Subject: Push-up robot for next year's range

Hello,

We supply battery toys to a large retail chain, which reopens our prices every January. Its buyers want a bodybuilder robot that does push-ups on two dumbbells and also walks. It should play a tune and flash lamps in its eyes, chest and shoulders. The child picks off, walking or push-ups with one control on the front. We expect to sell 100,000 a year.

The shelf box allows a toy 290 mm tall and 170 mm wide. With its cells it may weigh 650 g. It runs on three AA cells (4.5 V) and may draw 2.5 W while it plays. A push-up should lift the shoulders by at least 30 mm, at 25 or more a minute. Walking should cover at least 30 mm/s on a smooth floor.

The toy is for ages three and up, indoors, and has to pass EN 71 and EN 62115. Children will twist the limbs and hold them while the toy runs, so a twist of 0.34 N m on an arm or leg must break nothing. It must survive falls from 0.85 m. The dumbbells come out with a pull of no more than 20 N, and no loose piece may fit the 31.7 mm small-parts cylinder. The battery door must need a tool, and its screw must stay with it.

Our target is 6 dollars ex works without cells, and the chain will ask for less each year. Please spend money only where the child sees or feels it.

The maker is a toy moulder with a hand assembly line. Its moulds open straight, with no side cores, and it has no plastic welding machines.

Regards,
Purchasing, toys

---

**What the push-up asks of the arms**

1. **Load.** Face down, the toy pivots on its toes. Its centre of mass lies about 125 mm ahead of them and the hands about 182 mm, so the hands carry two thirds of the weight. At the 650 g limit that is 0.65 × 9.81 × 125 / 182 = 4.4 N at the top of a push-up. At the bottom the hands have slid in to about 143 mm and carry 0.65 × 9.81 × 125 / 143 = 5.6 N.

2. **Bent arms.** A stiff arm would reach 92 mm from shoulder to grip. To lift 30 mm it would have to swing its hands about 68 mm along the floor. Towards the feet, that brings them behind the centre of mass (182 − 68 = 114 mm) and the toy falls on its face. Towards the head, it no longer looks like a push-up. I use a 39 mm upper arm and a forearm that stays nearly square to the trunk, so the load acts as if at the elbow: at most 5.6 × 0.039 = 0.22 N m for both shoulders, at the bottom. A link from a fixed rod to a 7.2 mm lever at the elbow steers the forearm, which turns only about 8 degrees over the stroke.

3. **Upright dumbbells.** A dumbbell is 67 mm long. Laid crosswise in a fist 55.5 mm off centre, it would reach 89 mm, and the box allows 85. It therefore stands upright in the fist.

**Two movements from cheap motors**

4. **One motor for the arms, one for the legs.** A single motor with a swinging idler saves a motor. On the way down, though, the body drives the gears backwards and would throw the idler out of mesh. A motor in each arm makes three, and the arms fall out of step. A 130 motor with its shaft is also 36 mm long, and the shoulder ball only 34 mm deep. The price target settles it: two bought motors, switched by one three-position slide switch.

5. **Crank and rocker.** A motor that reverses needs end switches and a bridge driver. A 9 mm crank, a 37 mm rod and a 14 mm rocker turn steady rotation into an 80 degree swing, with one transistor per motor.

6. **Arm ratio.** One lift turns the trunk by 10 degrees (0.175 rad) about the toes. That takes 4.4 N × 0.182 m × 0.175 = 0.14 J over half a crank turn, or 0.045 N m on average. The motor gives 0.0007 N m at 6,900 rpm. Three stages (62:1) would give 0.0007 × 62 × 0.65 = 0.028 N m, which is too little. Four stages (8:36, 10:36, 10:36, 10:38 = 222:1) give 0.10 N m at 31 rpm.

7. **Leg drive.** A 97:1 train gives 0.044 N m at 71 rpm. Two eccentrics with 2.3 mm throw, half a turn apart, run in forks 22.2 mm above the hip axle and rock the legs 6 degrees each way. At mid-stroke that is 0.044 / 0.0023 = 19 N at the forks, or 19 × 22.2 / 96.5 = 4.4 N at the ankles. A second link keeps each sole level. Each foot has two rollers that turn freely forwards and jam on a rib when pushed back.

**Limbs that give way to a child**

8. **Shoulders and elbows click over.** Each shoulder sits on three teeth under an 11 N spring: 11 N × 9.6 mm × tan 64° = 0.22 N m, friction included. That is below the 0.34 N m twist and twice the 0.11 N m that a push-up asks of one arm. The elbows have a similar detent, estimated at 0.16 N m.

9. **A slip clutch on each crank shaft** guards the gears when a limb is held. The arms' slips at about 0.18 N m, which puts 0.18 / 0.0095 = 19 N on a tooth 3.4 mm wide. Whether the nylon pinion's tooth root bears that is still to be calculated. The legs' slips at about 0.08 N m.

10. **Hip fork.** A 0.34 N m twist puts 0.34 / 0.0222 = 15 N on one prong. A leg that is held at mid-stroke puts 0.08 / 0.0023 = 35 N there before the clutch slips. At the prong's root, 3.8 × 5.9 mm, the stress is then 35 × (7.7 + 2.3) / 22 = 16 MPa, where ABS yields at about 40. Nearer the end of the stroke the eccentric's lever shrinks and the force rises; that peak has to be worked out.

**Cells, wires and sound**

11. **Cells on the back.** Standing under the gearbox they would add 50 mm and make the toy 311 mm tall. In a backpack they add no height, and their 69 g behind the shoulders offsets the stretched arms.

12. **One board behind the chest** carries the switch, a polarity guard, resettable fuses, the sound chip and the chest lamp. Five keyed sockets take 0.8 mm wires. The lamp leads pass through slots in the shoulder hubs. Fences keep their slack off the crank.

**Shells from moulds that open straight**

13. **Seams.** Torso and helmet part in the plane of ears and shoulders, so the shoulder bearings become half-rounds in each half. The limbs part into inner and outer halves, so pins and screws lie along the mould's pull. Walls are 2 mm ABS with about 1.5 degrees of draft.

14. **Joining.** Without welding, the shells close with 2.3 mm tapping screws driven from behind or from the inner side. Lenses, visor and dumbbells are cemented or trapped.

15. **Gears and levers** are moulded, since 100,000 toys a year pay for the tools. Behind the motors' brass pinions, acetal gears run against nylon ones, except where two acetal step gears mesh in the arm train. Hot tips feed the wheels in recesses, clear of running faces.

16. **Shared shapes save tools.** One dumbbell half serves eight times, one step gear three times, and one clutch gear, dog and bush serve both drives. Left and right limb shells are mirror images and need their own cavities.

**Bought parts:** two 130 motors with brass pinions, 28 mm speaker, slide switch, LEDs, sockets and plugs, dowel pins, clips, washers, 35 tapping screws and one captive screw.

**Order of assembly**

1. Load clutches, leg train and motors into the right gearbox half and close it. Add the arm train and its cover outside.
2. Push in the fixed rods and the shoulder shaft. Fit eccentrics, crank, rocker and rod.
3. Close feet, legs and arms as units. Hang the legs with soles level and push on the arms with elbows straight, so that the links' eyes line up with the rods.
4. Close the head round visor, lamps and speaker.
5. Fit lens, slider and board in the front shell. Plug in mechanism, head and back, then close with four screws.
6. Add cells, door and dumbbells, and try both modes.

For service, the door gives access to the cells and the four back screws open the torso.

**Check against the brief**

- One control, tune and lamps: met, with the slide on the belly, the speaker and five LEDs.
- Height 290 mm: met, 261 mm from rollers to crest.
- Width 170 mm: met, 151 mm over the shoulder knobs.
- Mass 650 g: met, estimated at 550 g with cells.
- Three AA cells, 4.5 V: met.
- Power 2.5 W: to be tested, estimated at 0.4 A × 4.5 V = 1.8 W.
- Lift 30 mm: met. The trunk tilts 18.4 degrees at the top and 8.3 at the bottom, which puts the shoulders 109 and 78 mm above the floor, a lift of 109 − 78 = 31 mm. A 36 mm upper arm would spare the motor a little, but lift them only 29 mm.
- 25 push-ups a minute: 31 at rated load, to be tested. The peak crank load with friction is estimated at 0.13 N m, above the rated 0.10, so the motor slows there. Its stall torque at the crank is twice the clutch's 0.18 N m, which leaves 31 × (0.36 − 0.13) / (0.36 − 0.10) = 27 a minute. If the test shows fewer than 25, the arms need a stronger motor.
- Walking 30 mm/s: to be tested. Each step is 20 mm less up to 5 mm of roller play, so 2 × 15 × 71 / 60 = 36 mm/s at worst, without slip.
- Twist 0.34 N m: to be tested. The arms click over first, except at the ends of their swing, where the fixed rod stops them. There 0.34 / 0.0066 = 52 N bears on the rod and its slot, whose strength must be checked by a sum before release. The hip fork's 15 N makes 15 × 10 / 22 = 7 MPa, against 40 for ABS.
- Falls from 0.85 m: to be tested. The weak spot is the 4.5 mm acetal post that carries each arm, cored to 1.8 mm for its screw. Its stress in a fall needs working out first, and the post thickening if that is too high.
- Dumbbell pull 20 N: to be tested, estimated at 15 N.
- Small parts: met for the dumbbell ends, whose largest disc is 33 mm across, against 31.7. Whether their cemented halves, the lenses and the tyres stay on is to be tested.
- Battery door: met, with a screw whose 2.3 mm thread can't slip through the door's 1.8 mm hole.
- EN 71 and EN 62115 as a whole: to be tested.
- 6 dollars, and less each year: not costed. Parts, moulds and assembly must be added up before a price is promised. Two standard motors, one switch, shared mouldings and straight-opening moulds serve it.

design.py (build123d, millimetres) builds the pieces and their assembly, and ends with product, the parts list, where each made piece names the folder of its shop programs. Part 1 of 4:

FILE: design.py
"""Push-up bodybuilder toy robot: moulded shells over a gearbox with one motor for the arms and one for the legs.

Pieces are sized in the frame of the standing robot: X forward, Y to its left, Z up. Helmet and torso part at X = 0;
the limbs part into inner and outer halves, and their y counts outward from that seam. Outlines are corners (u, v) or (u, v, radius).
"""
import math
from bisect import bisect
from functools import cache
from itertools import accumulate

from build123d import *


def polar(origin, radius, angle):
    return origin[0] + radius * math.cos(math.radians(angle)), origin[1] + radius * math.sin(math.radians(angle))


def bearing(a, b):
    return math.degrees(math.atan2(b[1] - a[1], b[0] - a[0]))


def corner(a, b, opposite):
    """The angle between the sides a and b of a triangle."""
    return math.degrees(math.acos((a * a + b * b - opposite * opposite) / (2 * a * b)))


WALL, DRAFT, BOSS_DRAFT, PIN_DRAFT, RIB = 2, 1.5, 0.9, 0.65, 1.2
SCREW_D, SCREW_L, SHORT_SCREW_L, SCREW_HEAD_D = 2.3, 8, 6, 4.4
PILOT_D, SCREW_HOLE_D, LEAD = 1.8, 2.5, 0.4
BOSS_D, SPIGOT, WELL_D, WELL_TUBE_D, SCREW_SEAT = 4.6, 0.8, 5, 7.4, 2.4

# Helmet
HEAD_Z, HEAD_R, FACE_DEPTH, NAPE_DEPTH = 240.2, 23.6, 26.5, 22.7
EAR_Z, CROWN_GROOVE_Y, CREST_Y = 240, 12.5, 5.5
HEAD_SCREW = (0, 257.5)
VISOR = [(0, 234.5), (5, 232), (17, 232), (20.3, 235), (20.3, 240.5)]
MOUTH = [(-3.5, 225.8), (0, 224.3), (3.5, 225.8)]
VISOR_X, EYE_Y, EYE_Z, EYE_X, LED_D = 8, 9.5, 236.3, 11.5, 3
NECK_Y, NECK_X, DECK_Z = 8, 8, 215.5
SPEAKER_X, SPEAKER_Z = -11.5, 239

# Torso; rows are (Z, half width, depth, fullness)
CHEST = [(157, 27, 20, 2.8), (161, 30.5, 23, 2.8), (170, 32, 28, 2.7), (182, 33, 34, 2.5), (193, 34, 37.5, 2.4), (202, 34, 36.5, 2.4), (209, 33, 32.5, 2.5), (DECK_Z, 31, 25, 2.8)]
BACK = [(157, 27, 20, 3.4), (161, 30.5, 21.5, 3.4), (170, 32, 22.5, 3.6), (182, 33, 23, 3.8), (193, 34, 23, 3.8), (202, 34, 23, 3.8), (209, 33, 22.5, 3.8), (DECK_Z, 31, 19, 3.6)]
WAIST = [(147, 26.5, 21, 3.2), (164, 26.5, 21, 3.2)]
PELVIS = [(136, 27.5, 21.5, 3.2), (139, 29, 23.5, 3.2), (150, 28.5, 24, 3.2), (153.5, 28, 23, 3.2)]
FLANK_Y = 38.3
FLANK = [(20, 178), (32, 180), (FLANK_Y, 186), (FLANK_Y, 222), (20, 222)]
PYLON = [(15, 198), (36, 198), (36, 224), (33.5, 227.5), (25.5, 227.5), (21, 217.5), (15, 214)]
SKIRT = [(18, 154.5), (18, 141.5), (31.6, 140), (31.6, 127.5), (38.3, 127.5), (34.5, 154.5)]
CROTCH = [(9, 116), (11.7, 118.3), (11.7, 142)]
CHEST_LENS_Z, CHEST_LENS_D, CHEST_LENS_SEAT = 186, 23, 37.4
SLIDER_Z, SLIDER_TRAVEL, OVERTRAVEL, KNOB_D, BELLY_X, BELLY_WALL = 153, 2, 0.3, 6.6, 33.2, 1.2
TORSO_SCREWS = [(y * s, z) for y, z in ((29.5, 221.5), (29.5, 148)) for s in (1, -1)]
PACK_Y, PACK_RIM_X, PACK_X, PACK_TOP = 24.4, -36.4, -40, 208

# Battery bay for three AA cells (IEC LR6, 14.5 x 50.5)
CELL_D, CELL_L, CELL_PITCH, CELL_X = 14.3, 50.3, 14.8, -29
BAY_Y, BAY_FLOOR, BAY_FLOOR_T, BAY_LOW, BAY_HIGH = 22.3, -21.7, 1.5, 146, 200.8
CONTACT_T, CONTACT_W, CONTACT_H, CONTACT_PLAY, TAG_W, TAG_BEND_R = 0.4, 11, 12, 0.1, 2.6, 0.2
TAGS = {1: (5.2, 60), 2: (4, 90)}  # for a plate across one or two cells: the length of its tags, and how far they are folded over
TAG_HOLE = (0, 1.2 - TAGS[1][0])
PIP_D, PIP_H = 2.4, 0.5  # embossed in the plates: it reaches a plus pole that stands only 1 proud (IEC LR6) past the lips, or centres a spring
CELL_SPRING_L = BAY_HIGH - BAY_LOW - 2 * CONTACT_T - PIP_H - CELL_L
COVER_SCREW, COVER_TAB, COVER_EAR = (0, 140.8), (-10, -4.8), 1.35
CAPTIVE_L, CAPTIVE_THREAD, CAPTIVE_NECK_D, TOWER_L = 10, 4.2, 1.6, 4.5

# Arms: a shoulder ball with its upper arm, and a forearm that a link keeps nearly square to the trunk
SHOULDER, SHOULDER_Y, BALL_R, BALL_FLAT = (0, 207), 53, 18.6, 14.3
UPPER_ARM, ARM_R, FOREARM_Y, FOREARM_TILT = 39, 11.5, 55.5, 10
ARM_RAISED = 81  # from hanging, at the top of a push-up
LAMP_Z, LAMP_D, LAMP_SEAT, LAMP_LED_Y = 3, 13, 16.5, 5
SHOULDER_SCREWS = [(-2.5, 14), (4.5, -18.5)]
FOREARM = [(-11.6, -3.5, 2, 5), (-9.2, -9, 6.8, 8.5), (-6, -12.5, 9.8, 10), (0, -16, 11.3, 11.5), (13, -19.5, 10.4, 12.5), (22, -17.5, 8.5, 11.5), (32, -14.5, 5.5, 9.5), (42, -13, 3.5, 9)]  # x, low, high, half width
GRIP, GRIP_D, FIST_H, GRIP_PAD = (52.5, -6), 9, 19.6, 0.6
FOREARM_SCREWS = [(19.5, -8), (41.3, -5)]
DISC_RADII, DISC_PITCH, DUMBBELL_NECK, DUMBBELL_TIP_D, DUMBBELL_END = (16.6, 14.3, 11.8, 9.2), 4.8, 1.3, 8, 23.5
SEAM_TURN = -55
FIST_RIB, PLUG_D, PLUG_WALL, PLUG_GROOVE, CATCH, BLADE_Z, BLADE_W, BLADE_T = 2.6, GRIP_D - 0.1, 1.8, 0.55, 0.45, 5.5, 1.5, 2.1

# Gearbox: module 0.5; arms 8:36, 10:36, 10:36, 10:38 = 222:1; legs 8:30, 10:36, 10:36, 19:38 = 97:1
MODULE, SHIFT, BACKLASH = 0.5, 0.3, 0.1
MOTOR_TEETH, CROWN_TEETH, PINION_TEETH, WHEEL_TEETH, LEG_PINION_TEETH, OUTPUT_TEETH = 8, 30, 10, 36, 19, 38
MOTOR_D, MOTOR_FLATS, MOTOR_L, MOTOR_BOSS_D, MOTOR_SHAFT_L, MOTOR_TAB, MOTOR_PINION_L = 20.1, 15.1, 25, 6.1, 9, 4, 5
MOTOR_REAR_D, MOTOR_REAR_L = 10, 2  # the boss on the end cap of a 130 motor with side tags
STAGE, WHEEL_R = MODULE * (PINION_TEETH + WHEEL_TEETH) / 2, MODULE * (WHEEL_TEETH / 2 + 1 - SHIFT)
ARM_CRANK, LEG_CRANK = (-7, 168.3), (-4.3, 146.2)
ARM_GEAR = polar(ARM_CRANK, MODULE * (PINION_TEETH + OUTPUT_TEETH) / 2, 2)
SECOND_STEP = polar(ARM_GEAR, STAGE, 71)
FIRST_STEP = polar(SECOND_STEP, STAGE, 130)
ARM_MOTOR, ARM_MOTOR_Y = polar(FIRST_STEP, MODULE * (MOTOR_TEETH + WHEEL_TEETH) / 2, 180), -15.5
LEG_GEAR = polar(LEG_CRANK, MODULE * (LEG_PINION_TEETH + OUTPUT_TEETH) / 2, -40)
LEG_STEP, CROWN = polar(LEG_GEAR, STAGE, 78), polar(LEG_GEAR, 2 * STAGE, 78)
LEG_MOTOR, LEG_MOTOR_Z = (CROWN[0], 1.8), CROWN[1] + 14
CASE_IN, CASE_WALL, HOOD_WALL = 9.6, 1.6, 1.4
CASE_Y, CASE_REAR, CASE_TOP, CASE_HUMP = CASE_IN + CASE_WALL, BAY_FLOOR + BAY_FLOOR_T + CONTACT_T + 0.2, LEG_MOTOR_Z + MOTOR_L + CASE_WALL + 0.2, (4, 211.3)
CASE = [(-16.5, 120.1), (18.4, 120.1), (18.4, 142), (20.8, 145), (22, 158), (22, 169), (23.3, 171), (23.3, CASE_TOP), (CASE_HUMP[0], CASE_TOP), CASE_HUMP, (-5, CASE_HUMP[1]), (-16.5, 206), (CASE_REAR, 201), (CASE_REAR, 139)]
CASE_SCREWS, HOOD_SCREWS, HOOD_SEAT = [(-12.6, 202.4), (-13.5, 132), (13.2, 124.5)], [(-2.6, 157.6), (13.2, 195.6)], -14.8
PIN_D, ROD_D, CRANK_HEX, SHOULDER_HEX, PLAY, PRESS, ROD_PRESS = 2, 3, 2.5, 3, 0.15, 0.04, 0.03
WHEEL_T, STEP_L, ARM_GEAR_L, LEG_GEAR_L, PIN_SEAT = 2.3, 7.7, 11.3, 7.3, 2.4
# Where the gears lie in y: the outer face of each wheel, and the crown's pinion end, toothed face, back and hub
WHEEL_Y = {FIRST_STEP: -24.6, SECOND_STEP: -19.4, ARM_GEAR: -14.2, LEG_STEP: 2.7, LEG_GEAR: -0.5}
CROWN_Y, OUTPUT_Y = (0.1, LEG_MOTOR[1] + 2.75, 6.2, 7.6), (-7.6, -4.2)
BUSH_Y, BUSH_D, SLEEVE_D, DOG_D, CLIP_D, CLIP_T, GROOVE_D, GROOVE_W, SHAFT_END = 8.2, 5, 4.9, 9, 4.5, 0.5, 1.9, 0.55, 1.6
# Teeth that click over under too much torque: count, inner and outer radius, height, flank angle
CLUTCH, SHOULDER_DETENT, ELBOW_DETENT = (6, 2.3, 4.3, 0.8, 60), (3, 8.9, 10.3, 0.7, 55), (3, 6.6, 8.4, 0.6, 45)
# The gates of hot tips lie in dimples or in a wheel's cored web, off every running face
DIMPLE, WEB_RECESS, CLUTCH_RECESS, BORE_LEAD = 0.5, 0.8, 1.3, 0.3
GATES, CROWN_GATES = ([polar((0, 0), r, angle) for angle in (0, 120, 240)] for r in (5.4, 4.4))

# Crank and rocker of the arms, links of the elbows
CRANK_R, CONROD_L, ROCKER_R, CRANK_PIN_D, LEVER_R = 9, 37, 14, 4.4, 3.5
LEVER_Y, LEVER_T, CONROD_T, JOURNAL_D = CASE_Y + 0.3, 5, 2.4, 5.6
CONROD_Y = LEVER_Y + LEVER_T + PLAY
CRANK_SPAN = math.dist(ARM_CRANK, SHOULDER)
CRANK_ANGLE = bearing(ARM_CRANK, SHOULDER) - corner(CRANK_SPAN, CONROD_L + CRANK_R, ROCKER_R)
CRANK_PIN, ROCKER_PIN = polar(ARM_CRANK, CRANK_R, CRANK_ANGLE), polar(ARM_CRANK, CRANK_R + CONROD_L, CRANK_ANGLE)
ARM_SWING = corner(CRANK_SPAN, ROCKER_R, CONROD_L + CRANK_R) - corner(CRANK_SPAN, ROCKER_R, CONROD_L - CRANK_R)
ELBOW = polar(SHOULDER, UPPER_ARM, ARM_RAISED - 90)
LINK_R, LINK_ANGLE, LINK_Y, LINK_T, LINK_EYE, LEVEL_LINK_T = 6.6, 180 + ARM_RAISED - ARM_SWING / 2, -7.5, 3.2, 2.7, 2
ELBOW_LEVER, ELBOW_DISC_R, STAY_Y, STAY_T, WIRE_SLOT_Z = 7.2, 8.9, 29.1, 2.3, 197
ANCHOR, ELBOW_STUD = polar(SHOULDER, LINK_R, LINK_ANGLE), polar(ELBOW, ELBOW_LEVER, LINK_ANGLE)
LINK_L = math.dist(ANCHOR, ELBOW_STUD)
ARM_FLOOR, TONGUE_Y, ELBOW_PIN_Y, ELBOW_PIN_L, DETENT_L = -8, -1.9, -9.1, 16, 4.5
HUB_D, HUB_FLANGE_D, HUB_FLANGE_T, POST_D, HUB_L, HUB_WIRE = 21, 23.4, 1.5, 4.5, 8, (7, 0)
HUB_BACK = FLANK_Y - WALL - 0.4 - HUB_FLANGE_T - (SHOULDER_Y - BALL_FLAT)

# Legs; rows are (Z, rear X, front X, half width, fullness)
LEG_Y, SOLE_Z, TOE = 27, 5.5, (49.5, 9.5)
HIP, HIP_R = (LEG_CRANK[0], 124), 14
ANKLE, LEVEL_OFFSET, ECCENTRIC_R, ECCENTRIC_D, FORK_T = (HIP[0], 27.5), -8, 2.3, 9.6, 3.8
THIGH = [(87.8, -15, 16, 0.87, 3.2), (95, -19, 20.5, 1, 3.2), (110, -20, 22, 1, 3.2), (121, -19.5, 21, 1, 3.2), (125, -18.5, 19.5, 0.92, 3.2)]  # half width as a share of THIGH_WIDTH
THIGH_WIDTH = {1: 10.5, -1: 14.5}
KNEE = [(58, -18, 17, 13, 3), (72, -18, 17.5, 13, 3), (94, -17.5, 16.5, 9, 3)]
KNEE_DOME = [(60.5, -12, 4, 17, 4), (66, -15.5, 8, 18.5, 3.8), (75, -17.5, 11, 18.5, 3.6), (85, -15.5, 9.5, 17, 3.6), (93, -10, 4, 13.2, 3.4)]
KNEE_PAD = [(54, 0, 25, 14, 3), (62, 0, 25, 12.5, 3), (70, 0, 26, 10, 3), (76, 4, 24.5, 6, 3)]
SHIN = [(10.5, -36, 38, 23.5, 2.8), (24, -35, 37, 23, 2.8), (32, -34, 36, 22.3, 2.7), (42, -31, 33, 20.5, 2.6), (52, -25.5, 28, 18, 2.6), (62, -19, 21, 14.5, 2.6), (68, -16, 15, 11, 2.6)]
SHIN_HEM = [(-45, 28), (-20, 26), (12, 26), (45, 33.5), (45, 75), (-45, 75)]
SHIN_PLATE = [(-4, 11.5, 17), (17, 27), (9, 44, 30), (7, 63), (-15, 63), (-17, 48, 30), (-28, 28)]
ANKLE_CAP = [(18, -9, 0, 24.8, 2.6), (25, -12.5, 3.5, 27, 2.7), (33, -15.5, 6.5, 29, 3), (39.5, -16.5, 7.5, 30, 3.2), (46, -14.5, 5.5, 26.5, 3.4), (53, -10, 1, 19.5, 3.5)]
LEG_SCREWS = [(-24, 43), (20, 38), (10, 108)]
FOOT_SCREWS = [(39.5, 11.5), (-31.5, 13)]
ROLLER_X, ROLLER_D, ROLLER_Z, ROLLER_FLOAT = (22, -18), 14, SOLE_Z + 6, 1.2
ROLLER_W, TYRE_W, RATCHET_R, RATCHET_TEETH = 9, 6, 5.8, 12
ECCENTRIC_GATE, ROLLER_GATE, TYRE_GATE = (ECCENTRIC_R, 3), (3.1, 0), (ROLLER_D / 2 - 1.35, 0)

# Circuit board behind the chest
BOARD_X, BOARD_T = 24.9, 1.2
BOARD = [(4.6, 145.5), (4.6, 167), (10, 171), (10, 177), (16.5, 182), (16.5, 204), (13.5, 209)]
BOARD_SCREWS = [(12.5, 200.5), (-12.5, 200.5), (0, 165.8)]
WIRE_D, WIRE_HOLE_D, WIRE_FORKS = 0.8, 1, [((12.8, 206.5), 90), ((-12.8, 206.5), 90), ((-18, 160), 0)]
# Keyed sockets on its back, to JST's sizes: pitch, length beyond the end pins, width, height, height with the plug, hole
PH, ZH = (2, 3.9, 4.5, 6, 8, 0.8), (1.5, 3, 3.5, 4.5, 6, 0.7)
SOCKETS = {"battery": (PH, 2, (-9.7, 205.8), 0), "motor": (PH, 3, (-2, 205.8), 0), "head": (ZH, 4, (6.6, 205.8), 0), "left lamp": (ZH, 2, (14, 192), 90), "right lamp": (ZH, 2, (-14, 192), 90)}
PADS = {name: [polar(at, kind[0] * (k - (ways - 1) / 2), turn) for k in range(ways)] for name, (kind, ways, at, turn) in SOCKETS.items()}
SWITCH_L, SWITCH_W, SWITCH_H, SWITCH_LEVER, SWITCH_PINS, SWITCH_LEGS = 10.6, 4.4, 4.5, (2, 1.5, 3), (-3, -1, 1, 3), (-5.1, 5.1)
SLIDER_X, LED_LEG = BOARD_X + BOARD_T + SWITCH_H + 0.2, 1.25

# Steel parts, and springs as (outside diameter, wire)
GEAR_PIN_L, STEP_PIN_L, ANKLE_PIN_L, LINK_PIN_L, HIP_AXLE_L, ANCHOR_ROD_L, ROD_POINT, SHOULDER_SHAFT_L, WASHER_T = 20, 14, 30, 12, 58, 105, 0.8, 74, 0.5
ARM_SPRING, LEG_SPRING, DETENT_SPRING, CELL_SPRING = (6.6, 0.7), (6.4, 0.6), (6, 0.6), (4.5, 0.4)

# Speaker
SPEAKER_D = 28  # outside diameter
SPEAKER_H = 5  # depth over all
SPEAKER_RIM = 2  # width of the gasket on the rim
SPEAKER_RIM_H = 0.6  # gasket thickness
SPEAKER_TRAY = 2.6  # basket depth, rim to floor
SPEAKER_FLOOR = 22  # diameter of the basket's floor
SPEAKER_CUP = 13.5  # magnet cup diameter
SPEAKER_VENT = 2.2  # vents in the floor


# ---------------------------------------------------------------- Forms that the mouldings are built from

def spot(axis, u, v, h):
    """Outlines drawn across X are in (Y, Z), those across Y in (X, Z), those across Z in (X, Y)."""
    return Vector(*{"X": (h, u, v), "Y": (u, h, v), "Z": (u, v, h)}[axis])


def symmetric(half):
    return [*half, *((-p[0], *p[1:]) for p in reversed(half) if p[0])]


def oblong(u0, u1, v0, v1, radius=0):
    return [(u0, v0, radius), (u1, v0, radius), (u1, v1, radius), (u0, v1, radius)]


def mitres(outline):
    """For each corner, how it moves when all sides move in by 1, and whether it is convex."""
    points = [Vector(*p[:2]) for p in outline]
    turn = math.copysign(1, sum(a.cross(b).Z for a, b in zip(points, points[1:] + points[:1])))
    for before, here, after in zip(points[-1:] + points, points, points[1:] + points[:1]):
        a, b = (here - before).normalized(), (after - here).normalized()
        yield Vector(-a.Y - b.Y, a.X + b.X) * (turn / (1 + a.dot(b))), math.copysign(1, a.cross(b).Z * turn)


def inset(outline, by):
    by = by if isinstance(by, list) else [by] * len(outline)
    return [(p[0] + m.X * d, p[1] + m.Y * d, max(p[2] - convex * d, 0.2) if p[2:] and p[2] else 0) for p, (m, convex), d in zip(outline, mitres(outline), by)]


def stripe(path, width):
    """The outline of a band along a line of points."""
    points = [Vector(*p) for p in path]
    ways = [(b - a).normalized() for a, b in zip(points, points[1:])]
    across = [Vector(-a.Y - b.Y, a.X + b.X) * (width / 2 / (1 + a.dot(b))) for a, b in zip(ways[:1] + ways, ways + ways[-1:])]
    return [(q.X, q.Y) for q in [p + n for p, n in zip(points, across)] + [p - n for p, n in zip(points, across)][::-1]]


def ring(axis, outline, height):
    """A closed wire of lines and corner arcs; height is a number or a function of (u, v)."""
    lift = lambda p: spot(axis, p.X, p.Y, height(p.X, p.Y) if callable(height) else height)
    points, bends = [Vector(*p[:2]) for p in outline], []
    for before, here, after, given in zip(points[-1:] + points, points, points[1:] + points[:1], outline):
        a, b, radius = (before - here).normalized(), (after - here).normalized(), given[2] if given[2:] else 0
        half = math.acos(max(-1, a.dot(b))) / 2
        reach = radius / math.tan(half)
        bends.append([here + a * reach, here + (a + b).normalized() * (radius / math.sin(half) - radius), here + b * reach] if radius else [here])
    edges = []
    for bend, following in zip(bends, bends[1:] + bends[:1]):
        edges += [Edge.make_three_point_arc(*map(lift, bend))] if bend[1:] else []
        edges.append(Edge.make_line(lift(bend[-1]), lift(following[0])))
    return Wire(edges)


def slab(axis, outline, top, wall=0, base=0, bevel=0, edge=0, draft=DRAFT, slope=(0, 0), at=None):
    """A drafted block from base to top. The outline holds at height `at` (the base if not given); the top may slope from the first corner,
    and has a bevel or a rounded edge. With wall: the room inside it, open at the base."""
    way, lean, at = math.copysign(1, top - base), math.tan(math.radians(draft)), base if at is None else at
    first, outline = outline[0], inset(outline, wall)
    base, top = base - way * (wall > 0), top - way * wall * math.hypot(1, *slope)
    bevel, edge = max(bevel - 0.6 * wall, 0), edge - wall
    level = lambda drop: lambda u, v: top - way * drop + slope[0] * (u - first[0]) + slope[1] * (v - first[1])
    shoulder = inset(outline, [way * lean * (level(bevel)(*p[:2]) - at) / (1 - way * lean * (slope[0] * m.X + slope[1] * m.Y)) for p, (m, _) in zip(outline, mitres(outline))])
    rings = [ring(axis, inset(outline, way * lean * (base - at)), base), ring(axis, shoulder, level(bevel))]
    block = Solid.make_loft(rings + [ring(axis, inset(shoulder, bevel), level(0))] if bevel else rings, ruled=True)
    if edge > 0.2:
        crown = max(block.faces(), key=lambda f: f.normal_at().dot(spot(axis, 0, 0, way)))
        block = block.fillet(edge, crown.edges())
    return block


def pocket(axis, outline, floor, mouth, draft=DRAFT):
    """A recess that has its outline at the floor and widens to its mouth."""
    return slab(axis, outline, mouth, base=floor, draft=-draft)


def stack(axis, levels, wall=0, side=1):
    """A faceted block through outlines at rising heights; with wall, the room inside it."""
    heights = [-(wall > 0), *(h - 0.5 * wall for h, _ in levels[1:-1]), levels[-1][0] - wall]
    return Solid.make_loft([ring(axis, inset(outline, wall), side * h) for h, (_, outline) in zip(heights, levels)], ruled=True)


def carved(axis, outline, profile, side=1, wall=0, across=None, draft=DRAFT):
    """A drafted block whose top follows a profile of (height, v), or of (u, height) if `across` is Z."""
    block = slab(axis, outline, side * (max(p[across == "Z"] for p in profile) + 2), wall, draft=draft)
    if across == "Z":
        profile = [(p[0], side * p[1], *p[2:]) if axis == "Y" else (side * p[1], p[0], *p[2:]) for p in profile]
    else:
        profile, across = [(side * p[0], *p[1:]) for p in profile], "Y" if axis == "X" else "X"
    return common(block, Solid.extrude(Face(ring(across, inset(profile, wall), -300)), spot(across, 0, 0, 600)))


def peg(axis, at, d, base, top, draft=0.5):
    """A round boss or core pin of diameter d at its base; a negative draft widens it."""
    plane = Plane(spot(axis, *at, base), z_dir=spot(axis, 0, 0, math.copysign(1, top - base)))
    if not draft:
        return Solid.make_cylinder(d / 2, abs(top - base), plane)
    return Solid.make_cone(d / 2, d / 2 - abs(top - base) * math.tan(math.radians(draft)), abs(top - base), plane)


def turned(axis, at, profile, side=1):
    """A body of revolution about a line along the axis, from a profile of (radius, height)."""
    plane = Plane(spot(axis, *at, 0), x_dir=(0, 0, -1) if axis != "Z" else (0, -1, 0), z_dir=spot(axis, 0, 0, side))
    return Solid.revolve(Face(ring("Y", profile, 0)), 360, Axis.Z).transform_shape(plane.reverse_transform)


def cap_radius(radius, height):
    return (radius * radius + height * height) / (2 * height)


def dome(axis, at, radius, depth, side=1, wall=0, base=0):
    """A spherical cap on the plane at base, or half a spheroid if it is deeper than its radius; with wall, the room inside it (or a skin round it, if negative)."""
    r, h, past = radius - wall, depth - wall, 1 if wall > 0 else 0
    with BuildPart() as part:
        with BuildSketch(Plane.XZ):
            if h > r:
                Ellipse(r, h)
            else:
                with Locations((0, h - cap_radius(r, h))):
                    Circle(cap_radius(r, h))
            Rectangle(r + 1, h + 1, align=(Align.MIN, Align.MIN), mode=Mode.INTERSECT)
            if past:
                Rectangle(r, past, align=(Align.MIN, Align.MAX))
        revolve(axis=Axis.Z)
    return part.part.solid().transform_shape(Plane(spot(axis, *at, base), x_dir=(0, 0, -1), z_dir=spot(axis, 0, 0, side)).reverse_transform)


def even(rows, count):
    """Rows at even steps, on curves that pass through the given ones and never overshoot them."""
    steps = [math.hypot(b[0] - a[0], max(abs(v - u) for u, v in zip(a[1:4], b[1:4]))) for a, b in zip(rows, rows[1:])]
    rates = [[(v - u) / h for u, v in zip(a, b)] for a, b, h in zip(rows, rows[1:], steps)]
    slopes = [rates[0], *([2 * p * q / (p + q) if p * q > 0 else 0 for p, q in zip(a, b)] for a, b in zip(rates, rates[1:])), rates[-1]]
    for i in range(count):
        s, k = i * sum(steps) / (count - 1), 0
        while k < len(steps) - 1 and s > steps[k]:
            s, k = s - steps[k], k + 1
        t, h = s / steps[k], steps[k]
        yield [(1 + 2 * t) * (1 - t) ** 2 * a + t * (1 - t) ** 2 * h * p + t * t * (3 - 2 * t) * b + t * t * (t - 1) * h * q for a, b, p, q in zip(rows[k], rows[k + 1], slopes[k], slopes[k + 1])]


def hull(axis, rows, side=1, wall=0, along="v"):
    """A smooth half body on the parting plane, lofted through rows (place, from, to, height, fullness) that follow one another along u or v.
    Its sides and ends have draft. With wall: the room inside it (or a skin round it, if negative)."""
    near = [(rows[max(k - 1, 0)], rows[min(k + 1, len(rows) - 1)]) for k in range(len(rows))]
    thick = lambda k, i: wall * min(math.hypot(1, (near[k][1][i] - near[k][0][i]) / (near[k][1][0] - near[k][0][0])), 1.5)
    ends = {0: wall, len(rows) - 1: -wall} if wall > 0 else {}
    rows = [(r[0] + ends.get(k, 0), r[1] + thick(k, 1), r[2] - thick(k, 2), r[3] - thick(k, 3), r[4]) for k, r in enumerate(rows)]
    rows, base, lean, wires = list(even(rows, 2 * len(rows) - 2)), -(wall > 0), math.tan(math.radians(DRAFT)), []
    for s, a, b, high, n in rows:
        tilt = lean * (rows[0][0] + rows[-1][0] - 2 * s) / (rows[-1][0] - rows[0][0])
        place = lambda w, h: spot(axis, *((w, s + tilt * h) if along == "v" else (s + tilt * h, w)), side * h)
        turns = [k * math.pi / 200 for k in range(201)]
        rise = [(high - base) * math.sin(t) ** (2 / n) if 0 < k < 200 else 0 for k, t in enumerate(turns)]
        fine = [((a + b) / 2 + ((b - a) / 2 - lean * r) * math.copysign(abs(math.cos(t)) ** (2 / n), math.cos(t)), base + r) for t, r in zip(turns, rise)]
        run = [0, *accumulate(math.dist(p, q) for p, q in zip(fine, fine[1:]))]
        spots = [(bisect(run, d := run[-1] * k / 12) - 1, d) for k in range(1, 12)]
        points = [place(*fine[0]), *(place(*fine[i]) + (place(*fine[i + 1]) - place(*fine[i])) * ((d - run[i]) / (run[i + 1] - run[i])) for i, d in spots), place(*fine[-1])]
        ways = [(place(-lean, way) - place(0, 0)).normalized() * (run[-1] / 12) for way in (1, -1)]
        wires.append(Wire([Edge.make_spline(points, ways, parameters=list(range(13)), scale=False), Edge.make_line(points[-1], points[0])]))
    return Solid.make_loft(wires)


def trunk(rows, side, wall=0):
    return hull("X", [(z, -w, w, depth, n) for z, w, depth, n in rows], side, wall)


def common(shape, limit):
    with BuildPart() as part:
        add(shape)
        add(limit, mode=Mode.INTERSECT)
    return part.part


def less(shape, *tools):
    with BuildPart() as part:
        add(shape)
        add(list(tools), mode=Mode.SUBTRACT)
    return part.part


def mirrored(shape):
    return shape.mirror(Plane.XZ)


def both(*shapes):
    return [*shapes, *map(mirrored, shapes)]


def upper(axis, shape, side):
    """What lies on one side of the parting plane."""
    return common(shape, slab(axis, oblong(-300, 300, -300, 300), side * 100, draft=0))


def shell(skin, room, spigots=()):
    """A half shell: its skin less the room inside, with the spigots that reach into its mate."""
    with BuildPart() as part:
        add(skin)
        add(room, mode=Mode.SUBTRACT)
        if spigots:
            add(list(spigots))
    return part.part


# A screwed seam: the head lies in a well of one half, and the boss of the other half has a spigot that locates in that well's foot.

def wells(axis, places, side):
    return [peg(axis, at, WELL_D, side * SCREW_SEAT, side * 45, -BOSS_DRAFT) for at in places]


def well_tubes(axis, places, side):
    return [peg(axis, at, WELL_TUBE_D, -side * 2, side * 45, -BOSS_DRAFT) for at in places]


def well_holes(axis, places, side):
    return [turned(axis, at, [(0, -3), (BOSS_D / 2 + 0.05, -3), (BOSS_D / 2 + 0.05, SPIGOT + 0.1), (SCREW_HOLE_D / 2, SPIGOT + 0.1), (SCREW_HOLE_D / 2, SCREW_SEAT + 0.5), (0, SCREW_SEAT + 0.5)], side) for at in places]


def bosses(axis, places, side, base=-2):
    return [peg(axis, at, BOSS_D, side * base, side * 45, -BOSS_DRAFT) for at in places]


def pilots(axis, places, side, depth, face=0):
    return [peg(axis, at, PILOT_D + 6 * math.tan(math.radians(PIN_DRAFT)), side * (face - 3), side * depth, PIN_DRAFT) for at in places]


def pin_hole(axis, at, d, mouth, floor, seat=3):
    """A cored hole that leads a pin into a straight seat of diameter d at its far end."""
    way, lead = math.copysign(1, floor - mouth), abs(floor - mouth) - seat
    return turned(axis, at, [(0, way * mouth), (d / 2 + lead * math.tan(math.radians(PIN_DRAFT)), way * mouth), (d / 2, way * floor - seat), (d / 2, way * floor), (0, way * floor)], way)


def lead_in(axis, at, d, mouth, way, depth=LEAD):
    """The chamfer at the mouth of a hole of diameter d, which runs on from there in the direction `way`."""
    return peg(axis, at, d + 2 * depth + 0.2, mouth - 0.1 * way, mouth + (depth + 0.1) * way, 45)


def spigots(axis, places, side):
    r = BOSS_D / 2 - 0.05
    return [turned(axis, at, [(PILOT_D / 2, 0), (r, 0), (r, 0.3 - SPIGOT), (r - 0.3, -SPIGOT), (PILOT_D / 2 + 0.2, -SPIGOT), (PILOT_D / 2, 0.3 - SPIGOT)], side) for at in places]


def rib(axis, path, tip, side, width=RIB):
    """A rib that comes down from the shell's crown to the height tip."""
    return slab(axis, stripe(path, width), side * 45, base=side * tip, draft=-BOSS_DRAFT)


def face_teeth(count, inner, outer, height, flank, grow=0):
    """Radial teeth with sloping flanks that stand on z = 0, one of them on -x; grown, they are the grooves that these click into."""
    half = lambda z: 0.35 + grow + (height - z) / math.tan(math.radians(flank))
    section = symmetric([(half(z), z) for z in (-0.1, height + 2 * grow)])
    tooth = Solid.extrude(Face(ring("X", section, 5 * grow - inner)), (inner - outer - 10 * grow, 0, 0))
    return [tooth.rotate(Axis.Z, 360 * k / count) for k in range(count)]


# ---------------------------------------------------------------- Helmet (side 1: front, -1: rear)

def skull(side, wall=0, lift=0):
    return dome("X", (0, HEAD_Z + lift), HEAD_R, FACE_DEPTH if side > 0 else NAPE_DEPTH, side, wall)


def neck(side, wall=0):
    """A square neck with a flange under the torso's deck, so that the head can't turn."""
    flange = DECK_Z - WALL - 0.4
    return [slab("X", oblong(-NECK_Y, NECK_Y, flange - 1.5 - 3 * wall, HEAD_Z - 15), side * NECK_X, wall, bevel=2),
            *([] if wall else [slab("X", oblong(-NECK_Y - 3, NECK_Y + 3, flange - 1.6, flange), side * (NECK_X - 0.5), draft=0.6)])]


@cache
def helmet_half(side):
    ear = upper("X", turned("Y", (0, EAR_Z), [(0, 17), (9.5, 17), (9, 23.7, 1.2), (5, 24.5), (4.6, 25.4, 0.6), (0, 25.8)]), side)
    groove = lambda path: less(slab("X", stripe(path, 0.7), side * 30, base=-side, draft=-0.6, at=side * 10), skull(side, 0.4))
    with BuildPart() as skin:
        add(skull(side))
        add(both(groove([(CROWN_GROOVE_Y, 245), (CROWN_GROOVE_Y, 263)])), mode=Mode.SUBTRACT)
        if side > 0:
            add(common(skull(side, 0.3, 1.7), slab("X", oblong(-CREST_Y, CREST_Y, 253, 270), 30)))  # crest
            add(common(skull(side, -0.9), slab("X", symmetric([(19, 239), (19, 235.5), (15.5, 233), (19.5, 227), (27, 233), (27, 243.8)]), 30, draft=0.6, at=15)))  # brow and cheek guards
            add(less(slab("X", stripe(MOUTH, 1), 30, base=10, draft=-0.6, at=20), skull(side, 0.6)), mode=Mode.SUBTRACT)
        else:
            add([groove([(-21.5, z), (21.5, z)]) for z in (242, 243.9)], mode=Mode.SUBTRACT)  # band from ear to ear
            add(common(skull(side, 0.3, 1.7), slab("X", oblong(-CREST_Y, CREST_Y, 260, 270), -3.5)))  # the crest's end
            add(common(skull(side, -0.7), slab("X", symmetric([(12, 215), (21, 226), (14, 228)]), -30)))  # nape guard
        add(both(ear) + neck(side))
        if side > 0:
            add(both(*[pocket("X", oblong(22.7, 27, EAR_Z + dz - 0.5, EAR_Z + dz + 0.5), 6, 12) for dz in (-2.4, 0, 2.4)]), mode=Mode.SUBTRACT)  # notches in the ear caps
        else:
            add(wells("X", [HEAD_SCREW], side), mode=Mode.SUBTRACT)
    with BuildPart() as room:
        add([skull(side, WALL), *neck(side, WALL)])
        add(rib("X", [HEAD_SCREW, (0, 266)], -2, side, 2 if side > 0 else 4), mode=Mode.SUBTRACT)
        if side > 0:
            add(bosses("X", [HEAD_SCREW], side), mode=Mode.SUBTRACT)
            add([slab("X", symmetric(VISOR), 30, base=2, draft=0.6, at=15), *pilots("X", [HEAD_SCREW], side, 14)])
        else:
            seat = [(12, -SPEAKER_X), (14.1, -SPEAKER_X), (14.2, -SPEAKER_X - 2), (15.3, -SPEAKER_X - 2), (15.6, 25), (11.7, 25)]  # for a 28 mm speaker
            add([turned("X", (0, SPEAKER_Z), seat, side), *well_tubes("X", [HEAD_SCREW], side)], mode=Mode.SUBTRACT)
            sound = [polar((0, SPEAKER_Z), r, 360 * (k + 0.5) / count) for r, count in ((9.8, 12), (4.2, 4)) for k in range(count)]
            add([*well_holes("X", [HEAD_SCREW], side), *[peg("X", at, 1.8, -14, -26, 1) for at in sound]])
    return skin.part, room.part, spigots("X", [HEAD_SCREW], side) if side > 0 else []


def make_helmet_front():
    return shell(*helmet_half(1))


def make_helmet_rear():
    return shell(*helmet_half(-1))


def visor_half():
    """A smoked pane that fills the eye slot, with a flange behind the face and a socket for each eye's LED."""
    eyes = [(EYE_Y, EYE_Z), (-EYE_Y, EYE_Z)]
    with BuildPart() as skin:
        add(common(skull(1, 0.3), slab("X", inset(symmetric(VISOR), 0.15), 30, base=VISOR_X, draft=0.6, at=15)))
        add(common(skull(1, WALL + 0.05), slab("X", oblong(-13.5, 13.5, 230, 242.7, 2), 30, base=VISOR_X, draft=0.6)))
    with BuildPart() as room:
        add(skull(1, WALL + 1.3))
        add([peg("X", at, LED_D + 2.4, EYE_X + 1, 30, -BOSS_DRAFT) for at in eyes], mode=Mode.SUBTRACT)
        add([pin_hole("X", at, LED_D + 0.06, EYE_X, EYE_X + 8, 2.5) for at in eyes])
    return skin.part, room.part, []


def make_visor():
    return shell(*visor_half())


# ---------------------------------------------------------------- Torso

def torso_forms(side, wall=0):
    """The bodies that make up one half of the torso, or with wall the rooms in them."""
    forms = [trunk(CHEST if side > 0 else BACK, side, wall), trunk(WAIST, side, wall), trunk(PELVIS, side, wall),
             slab("X", symmetric(CROTCH), side * 23.5, wall, bevel=2), *both(slab("X", SKIRT, side * 11, 0.75 * wall, bevel=1.5, draft=1))]
    if side > 0:
        ring_top = CHEST_LENS_SEAT + 1.8 * (not wall)
        return forms + [
            slab("X", symmetric([(7, 160), (13.5, 171), (17, 186), (15, 195)]), 33.6, wall, base=10, bevel=1, draft=8, slope=(0, 0.12), at=34),  # keel under the lens
            turned("X", (0, CHEST_LENS_Z), [(0, 15), (16 - wall, 15), (15.4 - wall, CHEST_LENS_SEAT - 0.3), (14.3 - wall / 2, ring_top), (0, ring_top)]),  # lens ring
            slab("X", symmetric([(13.9, 143), (15, 169)]), 24.8, wall, bevel=1.2),  # stomach
            slab("X", symmetric([(5.5, 141.5), (7.3, 144), (7.3, 164.5)]), BELLY_X, wall and BELLY_WALL, bevel=0.7, draft=0.6, at=BELLY_X),  # slider plate
            slab("X", symmetric([(4.5, 119), (7, 128), (9.5, 146.5)]), 27.5, wall, bevel=1.5, slope=(0, 0.15), at=28),  # belly plate
            slab("X", symmetric([(10, 126), (14, 131), (17, 140), (20, 141), (20.5, 150.5)]), 25.5, wall, bevel=1.5, slope=(0, 0.06), at=22),  # belt plates
            *both(carved("X", FLANK, [(-5, 170), (16, 170), (25, 190, 5), (25, 208, 5), (12, 224), (-5, 224)], side, wall, draft=1),
                  carved("X", PYLON, [(-5, 195), (28, 195), (28, 209, 3), (10, 227), (8, 232), (-5, 232)], side, wall),
                  slab("X", [(18, 180), (23, 178.5), (37.3, 188), (37.5, 203), (33, 207), (21, 204), (18, 192)], 33.5, wall, bevel=2.5, slope=(-0.3, 0.11), draft=1))]  # chest plates
    return forms + [
        slab("X", oblong(-PACK_Y, PACK_Y, BAY_LOW - 2.3, PACK_TOP - 1), PACK_RIM_X, wall, draft=0.6),  # backpack
        carved("X", oblong(-23, 23, 196, PACK_TOP + 0.5), [(-5, 190), (-PACK_X, 190), (-PACK_X, PACK_TOP, 4), (-5, PACK_TOP + 1.5)], side, wall),
        slab("X", oblong(-12, 12, 203, 214.5), -28.2, wall, edge=1),  # collar block
        *both(slab("X", FLANK, -22.5, wall, bevel=1.2, draft=1), slab("X", PYLON, -16.5, wall, edge=1),
              carved("X", [(25.2, 204), (35, 204), (35, 223.8), (32.8, 226.9), (25.8, 226.9), (25.2, 225)], [(-5, 200), (26, 200), (26, 220, 4), (16, 226.3), (-5, 227.4)], side, wall),  # screw lugs
              carved("X", oblong(10.5, 24.9, 196, 213), [(-5, 190), (42.5, 190), (42.5, 210.5, 8), (-5, 212)], side, wall),  # straps
              carved("X", oblong(17, 31.8, 193.5, 208), [(-5, 194), (38.3, 195.3, 5), (38.3, 206, 5), (-5, 207.3)], side, wall),  # side lugs
              slab("X", oblong(19, 30.3, 182, 201), -35.7, wall, bevel=1.5, draft=1), slab("X", oblong(19.5, 29.3, 161.5, 190), -33.8, wall, bevel=2.5, draft=1))]  # steps down the pack's sides


def battery_bay():
    """The room for the cells: ribs lie between them, and the contacts slide into grooves behind lips on the end walls"""
    edge, gap = CELL_PITCH + CONTACT_W / 2, (CELL_PITCH - CONTACT_W) / 2
    with BuildPart() as bay:
        add(pocket("X", oblong(-BAY_Y, BAY_Y, BAY_LOW, BAY_HIGH), BAY_FLOOR, PACK_RIM_X - 0.5, 0.6))
        add([slab("X", stripe([(s * CELL_PITCH / 2, BAY_LOW + 9), (s * CELL_PITCH / 2, BAY_HIGH - 9)], 1.4), BAY_FLOOR - 4.6, base=BAY_FLOOR + 1) for s in (1, -1)], mode=Mode.SUBTRACT)
        for end, up in ((BAY_LOW, 1), (BAY_HIGH, -1)):
            stem, lip, back, groove, front = gap - PLAY, gap + 0.8, end - up, end + up * (CONTACT_T + CONTACT_PLAY), end + up * 1.55
            tee = symmetric([(stem, back), (stem, groove), (lip, groove), (lip, front)])
            add([slab("X", [(y + u, v) for u, v in tee], BAY_FLOOR - 9, base=BAY_FLOOR + 1, draft=0.6, at=BAY_FLOOR) for y in (-edge - gap, -up * CELL_PITCH / 2, edge + gap)], mode=Mode.SUBTRACT)
            add([slab("X", oblong(s * (edge + gap), s * (BAY_Y + 1), back, front - up * 0.05), BAY_FLOOR - 8.9, base=BAY_FLOOR + 1, draft=0.6, at=BAY_FLOOR) for s in (1, -1)], mode=Mode.SUBTRACT)
    return bay.part


def torso_skin(side):
    with BuildPart() as skin:
        add(torso_forms(side))
        add(both(slab("X", oblong(17.6, 23, 208, 219), side * 15, bevel=0.6)))  # steps inside the pylons
        if side > 0:
            add(common(trunk(CHEST, side, -1.3), slab("X", symmetric([(16, 190), (23.5, 203), (21, 206), (14, 212.5)]), 45, base=10, at=35)))  # collar plate
            add(both(less(pocket("X", stripe([(14.6, 194.8), (19.3, 198.8)], 2.8), 25, 45), trunk(CHEST, side, -0.2))), mode=Mode.SUBTRACT)  # slashes from the lens ring
            add([slab("X", oblong(-3.8, 3.8, 211, DECK_Z + 0.8), 25.5, bevel=0.6), *both(slab("X", oblong(5.2, 7.4, 211, DECK_Z + 0.8), 24.5, bevel=0.6))])  # tabs under the chin
            add(both(slab("X", oblong(26, 34.2, 147, 154.2), 12.2, bevel=0.8, draft=1)))  # blocks on the skirts
            add(common(trunk(CHEST, side, -2.2), slab("X", symmetric([(3.5, 202.5), (6, 209), (5, 213.5)]), 45, base=10, at=35)))
            add(both(common(trunk(CHEST, side, -1), slab("X", [(17.5, 168), (21, 164.5), (24.5, 168), (23.5, 176), (19.5, 176)], 45, base=10, at=24)),  # ribs
                     common(trunk(WAIST, side, -1), slab("X", oblong(15.5, 20.5, 152, 161), 45, base=5, at=20)),
                     slab("X", [(20.5, 208.5, 2.4), (26, 207.5, 2.4), (30.5, 219, 2), (25.5, 220.5, 2)], 30, base=8, slope=(0, -0.95), bevel=0.9, at=25),  # ridges on the pylons
                     slab("X", [(21.5, 184), (23, 182), (34.5, 190), (33.3, 192.3)], 33.7, base=22, slope=(-0.3, 0.11), at=32)))  # lips on the chest plates
            add([slab("X", oblong(-w, w, z - 1, z + 1), 29.2 + 0.15 * (z - 124), base=27.3 + 0.15 * (z - 124), at=30) for w, z in ((6.4, 138.8), (5.8, 135.2), (5.2, 131.6))])  # belly ribs
            add(both(slab("X", [(23.5, 191), (26.5, 189), (32.5, 196.5), (31, 201.5), (24.5, 198)], 32.45, base=45, slope=(-0.3, 0.11), at=32)), mode=Mode.SUBTRACT)  # vents in the chest plates
            add([pocket("X", stripe([polar((0, CHEST_LENS_Z), r, a) for r in (12.6, 17)], 1), CHEST_LENS_SEAT + 1.4, 45) for a in (-50, -25, 0, 25, 130, 155, 180, 205, 230, 50)], mode=Mode.SUBTRACT)
        else:
            add(slab("X", [(-3, COVER_SCREW[1] - 2.6, 2.5), (3, COVER_SCREW[1] - 2.6, 2.5), (3, BAY_LOW), (-3, BAY_LOW)], PACK_RIM_X + TOWER_L, draft=0.6, at=PACK_RIM_X))  # post for the cover's screw
            add(common(trunk(PELVIS, side, -1), slab("X", oblong(-25, 25, 139.8, 143), -30, base=-8, at=-20)))  # belt
            add([battery_bay(), pocket("X", oblong(-PACK_Y - 0.8, PACK_Y + 0.8, 185, BAY_HIGH + 0.16), PACK_RIM_X, -50, 0.6), lead_in("X", COVER_SCREW, PILOT_D, PACK_RIM_X + TOWER_L, 1),
                 peg("X", COVER_SCREW, PILOT_D + 0.05, PACK_RIM_X + TOWER_L - 1, -24, PIN_DRAFT), *wells("X", TORSO_SCREWS, side)], mode=Mode.SUBTRACT)
    return skin.part

def torso_stays(side):
    """Ribs that hold the fixed rod near its ends, in a notch of the rear half that the front half closes"""
    (x, z), r = ANCHOR, ROD_D / 2 + 0.1
    if side > 0:
        return both(rib("X", [(STAY_Y, WIRE_SLOT_Z + 0.8), (STAY_Y, z + 1.2)], x + r + 0.05, side, STAY_T))
    return both(less(rib("X", [(STAY_Y, z - 7.5), (STAY_Y, z + 7.5)], 0.3 - x - r, side, STAY_T), slab("X", oblong(20, 40, z - r, z + r), x - r, at=x)))


def wire_guides(side):
    """Fences keep the slack of the lamps' leads in the flanks, away from the crank; in front the leads wedge in a slot under the stay.
    The battery's leads wedge in forks on the back"""
    y = STAY_Y + 0.4
    fences = both(rib("X", [(y, 184), (y, WIRE_SLOT_Z - 4.5)], -2, side), *([rib("X", [(y, WIRE_SLOT_Z - 5), (y, WIRE_SLOT_Z - 0.8)], 17, side)] if side > 0 else []))
    fork = lambda at, turn: less(rib("X", [polar(at, 2.2, turn), polar(at, -2.2, turn)], 16.8, side), pocket("X", stripe([polar(at, 2, turn + 90), polar(at, -2, turn + 90)], WIRE_D), -19.6, -16, 3))
    return fences if side > 0 else fences + [fork(at, turn) for at, turn in WIRE_FORKS]


def torso_room(side):
    low_rib, front, slot = 141, CASE[1][0] + 0.1, SLIDER_TRAVEL + OVERTRAVEL + KNOB_D / 2
    with BuildPart() as room:
        add(torso_forms(side, WALL))
        ties = both(*[rib("X", [(y, z), (y, z + 8) if z > 200 else (y + 8, z)], -2, side, 2) if side > 0 else rib("X", [(y - (7.5 if z > 200 else 2.5), z + 2.5), (y + 8, z + 2.5)], -2, side, 8.6) for y, z in TORSO_SCREWS[::2]])
        cradle = less(rib("X", [(-16, low_rib), (16, low_rib)], 15.5 if side > 0 else 17.8, side), slab("X", oblong(-CASE_Y - 0.1, CASE_Y + 0.1, 130, 150), front if side > 0 else CASE_REAR - 0.1, at=side * 18))  # holds the gearbox
        if side > 0:
            add([*ties, cradle, *torso_stays(side), *wire_guides(side), *bosses("X", TORSO_SCREWS, side), *bosses("X", BOARD_SCREWS, side, BOARD_X + BOARD_T)], mode=Mode.SUBTRACT)
            add([*pilots("X", TORSO_SCREWS[:2], side, 12), *pilots("X", TORSO_SCREWS[2:], side, 8.5), *pilots("X", BOARD_SCREWS, side, BOARD_X + SHORT_SCREW_L + 0.8, BOARD_X + BOARD_T),
                 peg("X", (0, CHEST_LENS_Z), CHEST_LENS_D, CHEST_LENS_SEAT - 1, 45),
                 slab("X", oblong(-KNOB_D / 2 - 0.2, KNOB_D / 2 + 0.2, SLIDER_Z - slot, SLIDER_Z + slot, KNOB_D / 2 + 0.1), 40, base=30, draft=0.6, at=BELLY_X)])
        else:
            add([*ties, cradle, *torso_stays(side), *wire_guides(side), *well_tubes("X", TORSO_SCREWS, side), pocket("X", oblong(-BAY_Y - WALL, BAY_Y + WALL, BAY_LOW - WALL, BAY_HIGH + WALL), BAY_FLOOR + BAY_FLOOR_T, -50, 0.6)], mode=Mode.SUBTRACT)
            slots = [(y, z) for y in (-CELL_PITCH, 0, CELL_PITCH) for z in (BAY_LOW, BAY_HIGH - CONTACT_T - CONTACT_PLAY)]
            add([*well_holes("X", TORSO_SCREWS, side), slab("X", oblong(COVER_TAB[0] - 0.3, COVER_TAB[1] + 0.3, BAY_HIGH - 0.5, BAY_HIGH + 3.2), PACK_RIM_X - 1.45, base=-10, draft=0.6, at=PACK_RIM_X),
                 *[slab("X", oblong(y - (TAG_W + PLAY) / 2, y + (TAG_W + PLAY) / 2, z, z + CONTACT_T + CONTACT_PLAY), BAY_FLOOR - 0.5, base=BAY_FLOOR + BAY_FLOOR_T + 0.5, draft=0) for y, z in slots]])
        legs = [(8.7, 119.2), (12.2, 119.2), (17.5, 130), (17.5, 139.4), (8.7, 139.4)] if side > 0 else oblong(8.7, 12.4, 119.2, 139)
        forks = [slab("X", oblong(11.9, 17, 124, 139.5), -17.8, base=1, draft=0.6, at=-17)] if side < 0 else []
        add([slab("X", oblong(-NECK_Y - 0.15, NECK_Y + 0.15, DECK_Z - 4, DECK_Z + 4), side * (NECK_X + 0.15), base=-side, bevel=2, at=0),
             *both(peg("Y", SHOULDER, HUB_D + 0.3, FLANK_Y - 3, FLANK_Y + 2, 0), *forks, slab("X", legs, side * 20.2, base=-side, draft=0.6, at=side * 20),
                   slab("X", oblong(12, 31.4, 125, 139.2), 10.8 if side > 0 else -15, base=-side, draft=0.6))])
    return room.part


@cache
def torso_half(side):
    return torso_skin(side), torso_room(side), [*spigots("X", TORSO_SCREWS, side), *(upper("X", stay, -1) for stay in torso_stays(side))] if side > 0 else []


def make_torso_front():
    return shell(*torso_half(1))


def make_torso_rear():
    return shell(*torso_half(-1))


def cover_half():
    """The back of the pack lifts off the cells: a tab at the top, a captive screw at the bottom.
    The screw's neck runs in a hole that is narrower than its thread, which draws back into a tower under the ear"""
    r, bore = 2.4, SCREW_D / 2 + 0.2
    tower = turned("X", COVER_SCREW, [(bore, PACK_RIM_X + 0.3), (bore + 0.05, PACK_RIM_X + TOWER_L), (r - 0.05, PACK_RIM_X + TOWER_L), (r, PACK_RIM_X), (PILOT_D / 2, PACK_RIM_X), (PILOT_D / 2, PACK_RIM_X + 0.3)])
    forms = lambda wall: [slab("X", oblong(-24, 24, BAY_LOW - 1.9, BAY_HIGH), PACK_X, wall, base=PACK_RIM_X, bevel=2.2),
                          *both(slab("X", oblong(13.5, 23.7, 168, 195), -42.8, wall, base=PACK_RIM_X, bevel=2, draft=4),  # fins
                                slab("X", oblong(11.6, 23.8, 188, BAY_HIGH - 0.05), -42.4, wall, base=PACK_RIM_X),  # ends of the straps
                                dome("X", (15, 155), 8.5, 6.6, -1, wall, PACK_RIM_X))]  # thrusters
    with BuildPart() as skin:
        add(forms(0))
        add(slab("X", oblong(*COVER_TAB, BAY_HIGH - 3, BAY_HIGH + 2), PACK_RIM_X - 1.3, base=PACK_RIM_X))
        add(slab("X", [(-3.5, COVER_SCREW[1] - 3.5, 3), (3.5, COVER_SCREW[1] - 3.5, 3), (3.5, BAY_LOW), (-3.5, BAY_LOW)], PACK_RIM_X - COVER_EAR, base=PACK_RIM_X))
        add(lead_in("X", COVER_SCREW, PILOT_D, PACK_RIM_X - COVER_EAR, 1, 0.3), mode=Mode.SUBTRACT)
    with BuildPart() as room:
        add(forms(WALL))
        add([slab("X", oblong(-23, 23, z - 0.6, z + 0.6), -45, base=PACK_RIM_X + 2, draft=-BOSS_DRAFT) for z in (165.7, 184)], mode=Mode.SUBTRACT)  # ribs that keep the cells down
        add(peg("X", COVER_SCREW, PILOT_D, PACK_RIM_X + 1, PACK_X, 0))
    return skin.part, room.part, [tower]


def make_battery_cover():
    return shell(*cover_half())


# ---------------------------------------------------------------- Left shoulder with its upper arm (side 1: outer, -1: inner)

def arc_slot(radius=LINK_R, middle=180, span=ARM_SWING + 6, width=ROD_D + 0.6):
    """A curved slot on the XY plane; as given, the room for the fixed rod, which also stops the arm at both ends of its swing."""
    with BuildSketch() as slot:
        with BuildLine() as path:
            CenterArc((0, 0), radius, middle - span / 2, span)
        SlotArc(path.line.edges()[0], width)
    return slot.sketch


def link_cup():
    """With the elbow straight, the link's eye lies in this cup and so in line with the fixed rod"""
    top, clear = 180 - ARM_SWING / 2 - 3, LINK_EYE + RIB / 2 + 0.35
    path = [*(polar((0, 0), LINK_R + clear, top + a) for a in (54, 36, 18, 0)), *(polar(polar((0, 0), LINK_R, top), clear, top - a) for a in (35, 70, 105, 140))]
    return rib("Y", path, -LINK_Y - LINK_T - 1.8, -1)


def shoulder_forms(side, wall=0):
    hem = ARM_R + 1 - UPPER_ARM
    if side > 0:
        return [dome("Y", (0, 0), BALL_R, 20, side, wall), slab("Y", oblong(-ARM_R, ARM_R, hem, -5), 11.5, wall, bevel=3),
                slab("Y", [(-8.5, -7), (8.5, -7), (7.5, hem + 0.3), (-7.5, hem + 0.3)], 19.3, wall, bevel=1.5, slope=(0, 0.33))]  # vent plate
    r, flat = BALL_R - wall, BALL_FLAT - wall
    return [turned("Y", (0, 0), [(0, -(wall > 0)), (r, -(wall > 0)), (r - 0.25, 6.5, 17 - wall), (14.3 - 0.7 * wall, flat), (0, flat)], side),
            slab("Y", [(-ARM_R, -5), (-ARM_R, -UPPER_ARM - ARM_R, ARM_R - 0.1), (ARM_R, -UPPER_ARM - ARM_R, ARM_R - 0.1), (ARM_R, -5)], ARM_FLOOR - WALL, wall, edge=3)]


@cache
def shoulder_half(side):
    elbow, hem, eye = (0, -UPPER_ARM), ARM_R + 1 - UPPER_ARM, ELBOW_LEVER + LINK_EYE + 0.25
    with BuildPart() as skin:
        add(shoulder_forms(side) + [upper("Y", turned("X", (0, LAMP_Z), [(0, 11), (12, 11), (8.7, 18.5, 1), (0, 19.1)], way), side) for way in (1, -1)])  # with the lenses' bezels
        if side > 0:
            add([dome("Y", (0, 1.5), 6.3, 5.5, base=17.2), slab("Y", oblong(-2.6, 2.6, -7.5, 0), 21.2, base=16, edge=1.5),  # knob and its stem
                 slab("Y", [(-6.5, -5.8), (-3, -7.3), (3, -7.3), (6.5, -5.8), (6.5, -7.5), (3.5, -9.2), (-3.5, -9.2), (-6.5, -7.5)], 20.1, base=15)])
            add(slab("Y", [(0.4 - ARM_R, hem + 1), (1 - ARM_R, 1 - ARM_R - UPPER_ARM, ARM_R - 1.5), (ARM_R - 1, 1 - ARM_R - UPPER_ARM, ARM_R - 1.5), (ARM_R - 0.4, hem + 1)], FOREARM_Y - SHOULDER_Y - 0.25))  # outer lug of the elbow's fork
            add([slab("Y", oblong(x - 1.9, x + 1.9, z - 0.5, z + 0.5), 18.7 + 0.33 * (z + 7), base=25, draft=2, at=17) for x in (-2.9, 2.9) for z in (-11 - 1.9 * k for k in range(6))], mode=Mode.SUBTRACT)  # vents
        else:
            add([*wells("Y", SHOULDER_SCREWS, side), lead_in("Y", (0, 0), POST_D + PLAY, -BALL_FLAT, 1),
                 *[Pos(0, -BALL_FLAT, 0) * Rot(-90, 0, 0) * groove for groove in face_teeth(*SHOULDER_DETENT, 0.03)]], mode=Mode.SUBTRACT)  # the hub's teeth click into these
    with BuildPart() as room:
        add(shoulder_forms(side, WALL))
        add(slab("Y", oblong(-13.9, 13.9, -60, 30), side * 30, base=-side * 3, draft=0.6, at=0), mode=Mode.INTERSECT)
        ties = [rib("Y", [(x, z), (x * 1.5, z * 1.5) if z > 0 or side > 0 else (ARM_R + 1, z)], -2, side, 2.6 if side > 0 else 4) for x, z in SHOULDER_SCREWS]
        lens_seats = [turned("X", (0, LAMP_Z), [(0, 13), (LAMP_D / 2 + 0.1, 13), (LAMP_D / 2 + 0.1, LAMP_SEAT - 1.4), (LAMP_D / 2 + 1.2, LAMP_SEAT - 1.35), (LAMP_D / 2 + 1.2, LAMP_SEAT + 0.05), (LAMP_D / 2 + 0.1, LAMP_SEAT + 0.1), (LAMP_D / 2 + 0.1, 22), (0, 22)], way) for way in (1, -1)]
        lens_seats = [common(seat, slab("Y", oblong(-30, 30, -30, 30), side * (LAMP_D / 2 + 0.4), base=-side * 2)) for seat in lens_seats]  # flats key the lenses
        if side > 0:
            stop = rib("Y", [(1 - LINK_R, -4), (1 - LINK_R, 4)], -2, side)  # keeps the fixed rod from wandering
            add([*ties, stop, *bosses("Y", SHOULDER_SCREWS, side)], mode=Mode.SUBTRACT)
            add([*lens_seats, *pilots("Y", SHOULDER_SCREWS[:1], side, 9.5), *pilots("Y", SHOULDER_SCREWS[1:], side, 12), peg("Y", elbow, PIN_D + 0.05, -1, 4, 0)])
        else:
            add([slab("Y", oblong(-13, 13, -UPPER_ARM - 13, hem - 0.7), TONGUE_Y - 0.2, base=1),  # the fork's gap
                 common(turned("Y", elbow, [(0, -1), (eye + 0.1, -1), (eye, 0.3 - LINK_Y, 0.5), (0, 0.3 - LINK_Y)], side), slab("Y", oblong(-15, -2, -UPPER_ARM - 15, -UPPER_ARM + 15), -12, base=2))])  # room for the link's eye
            add([*ties, link_cup(), *well_tubes("Y", SHOULDER_SCREWS, side), *bosses("Y", [elbow], side, -ARM_FLOOR - 0.6), peg("Y", HUB_WIRE, LED_D + 2.4, -LAMP_LED_Y, -20, -BOSS_DRAFT)], mode=Mode.SUBTRACT)
            add([*lens_seats, *well_holes("Y", SHOULDER_SCREWS, side), peg("Y", elbow, PIN_D - ROD_PRESS, 0, ELBOW_PIN_Y, 0), lead_in("Y", elbow, PIN_D - ROD_PRESS, ARM_FLOOR + 0.6, -1, 0.3),
                 pin_hole("Y", HUB_WIRE, LED_D + 0.1, -3, -16), peg("Y", (0, 0), POST_D + PLAY, -10, -16, 0), Solid.extrude(Plane.XZ.offset(10) * arc_slot().face(), (0, -6, 0))])
    return skin.part, room.part, spigots("Y", SHOULDER_SCREWS, side) if side > 0 else []


@cache
def make_left_shoulder_outer():
    return shell(*shoulder_half(1))


@cache
def make_left_shoulder_inner():
    return shell(*shoulder_half(-1))


def make_right_shoulder_outer():
    return mirrored(make_left_shoulder_outer())


def make_right_shoulder_inner():
    return mirrored(make_left_shoulder_inner())


# ---------------------------------------------------------------- Left forearm with its fist

def forearm_body(side, wall=0):
    return hull("Y", [(*row, 3.6) for row in FOREARM], side, wall, along="u")


def forearm_forms(side, wall=0):
    (x, z), half = GRIP, FIST_H / 2 - GRIP_PAD * (not wall)
    return [forearm_body(side, wall), slab("Y", [(36.5, -15.4), (45.3, -16.2), (45.3, 4.3), (35, 5.6)], side * 11.4, wall, bevel=2),  # cuff
            slab("Y", oblong(40, x + 8.3, z - half, z + half, 2), side * 9.8, wall, bevel=2, draft=0.6),  # fist
            *([slab("Y", oblong(x - 4, x + 4, z - 8.6, z + 8.6), 13, wall, bevel=1.5)] if side > 0 else [])]  # plate on the back of the hand
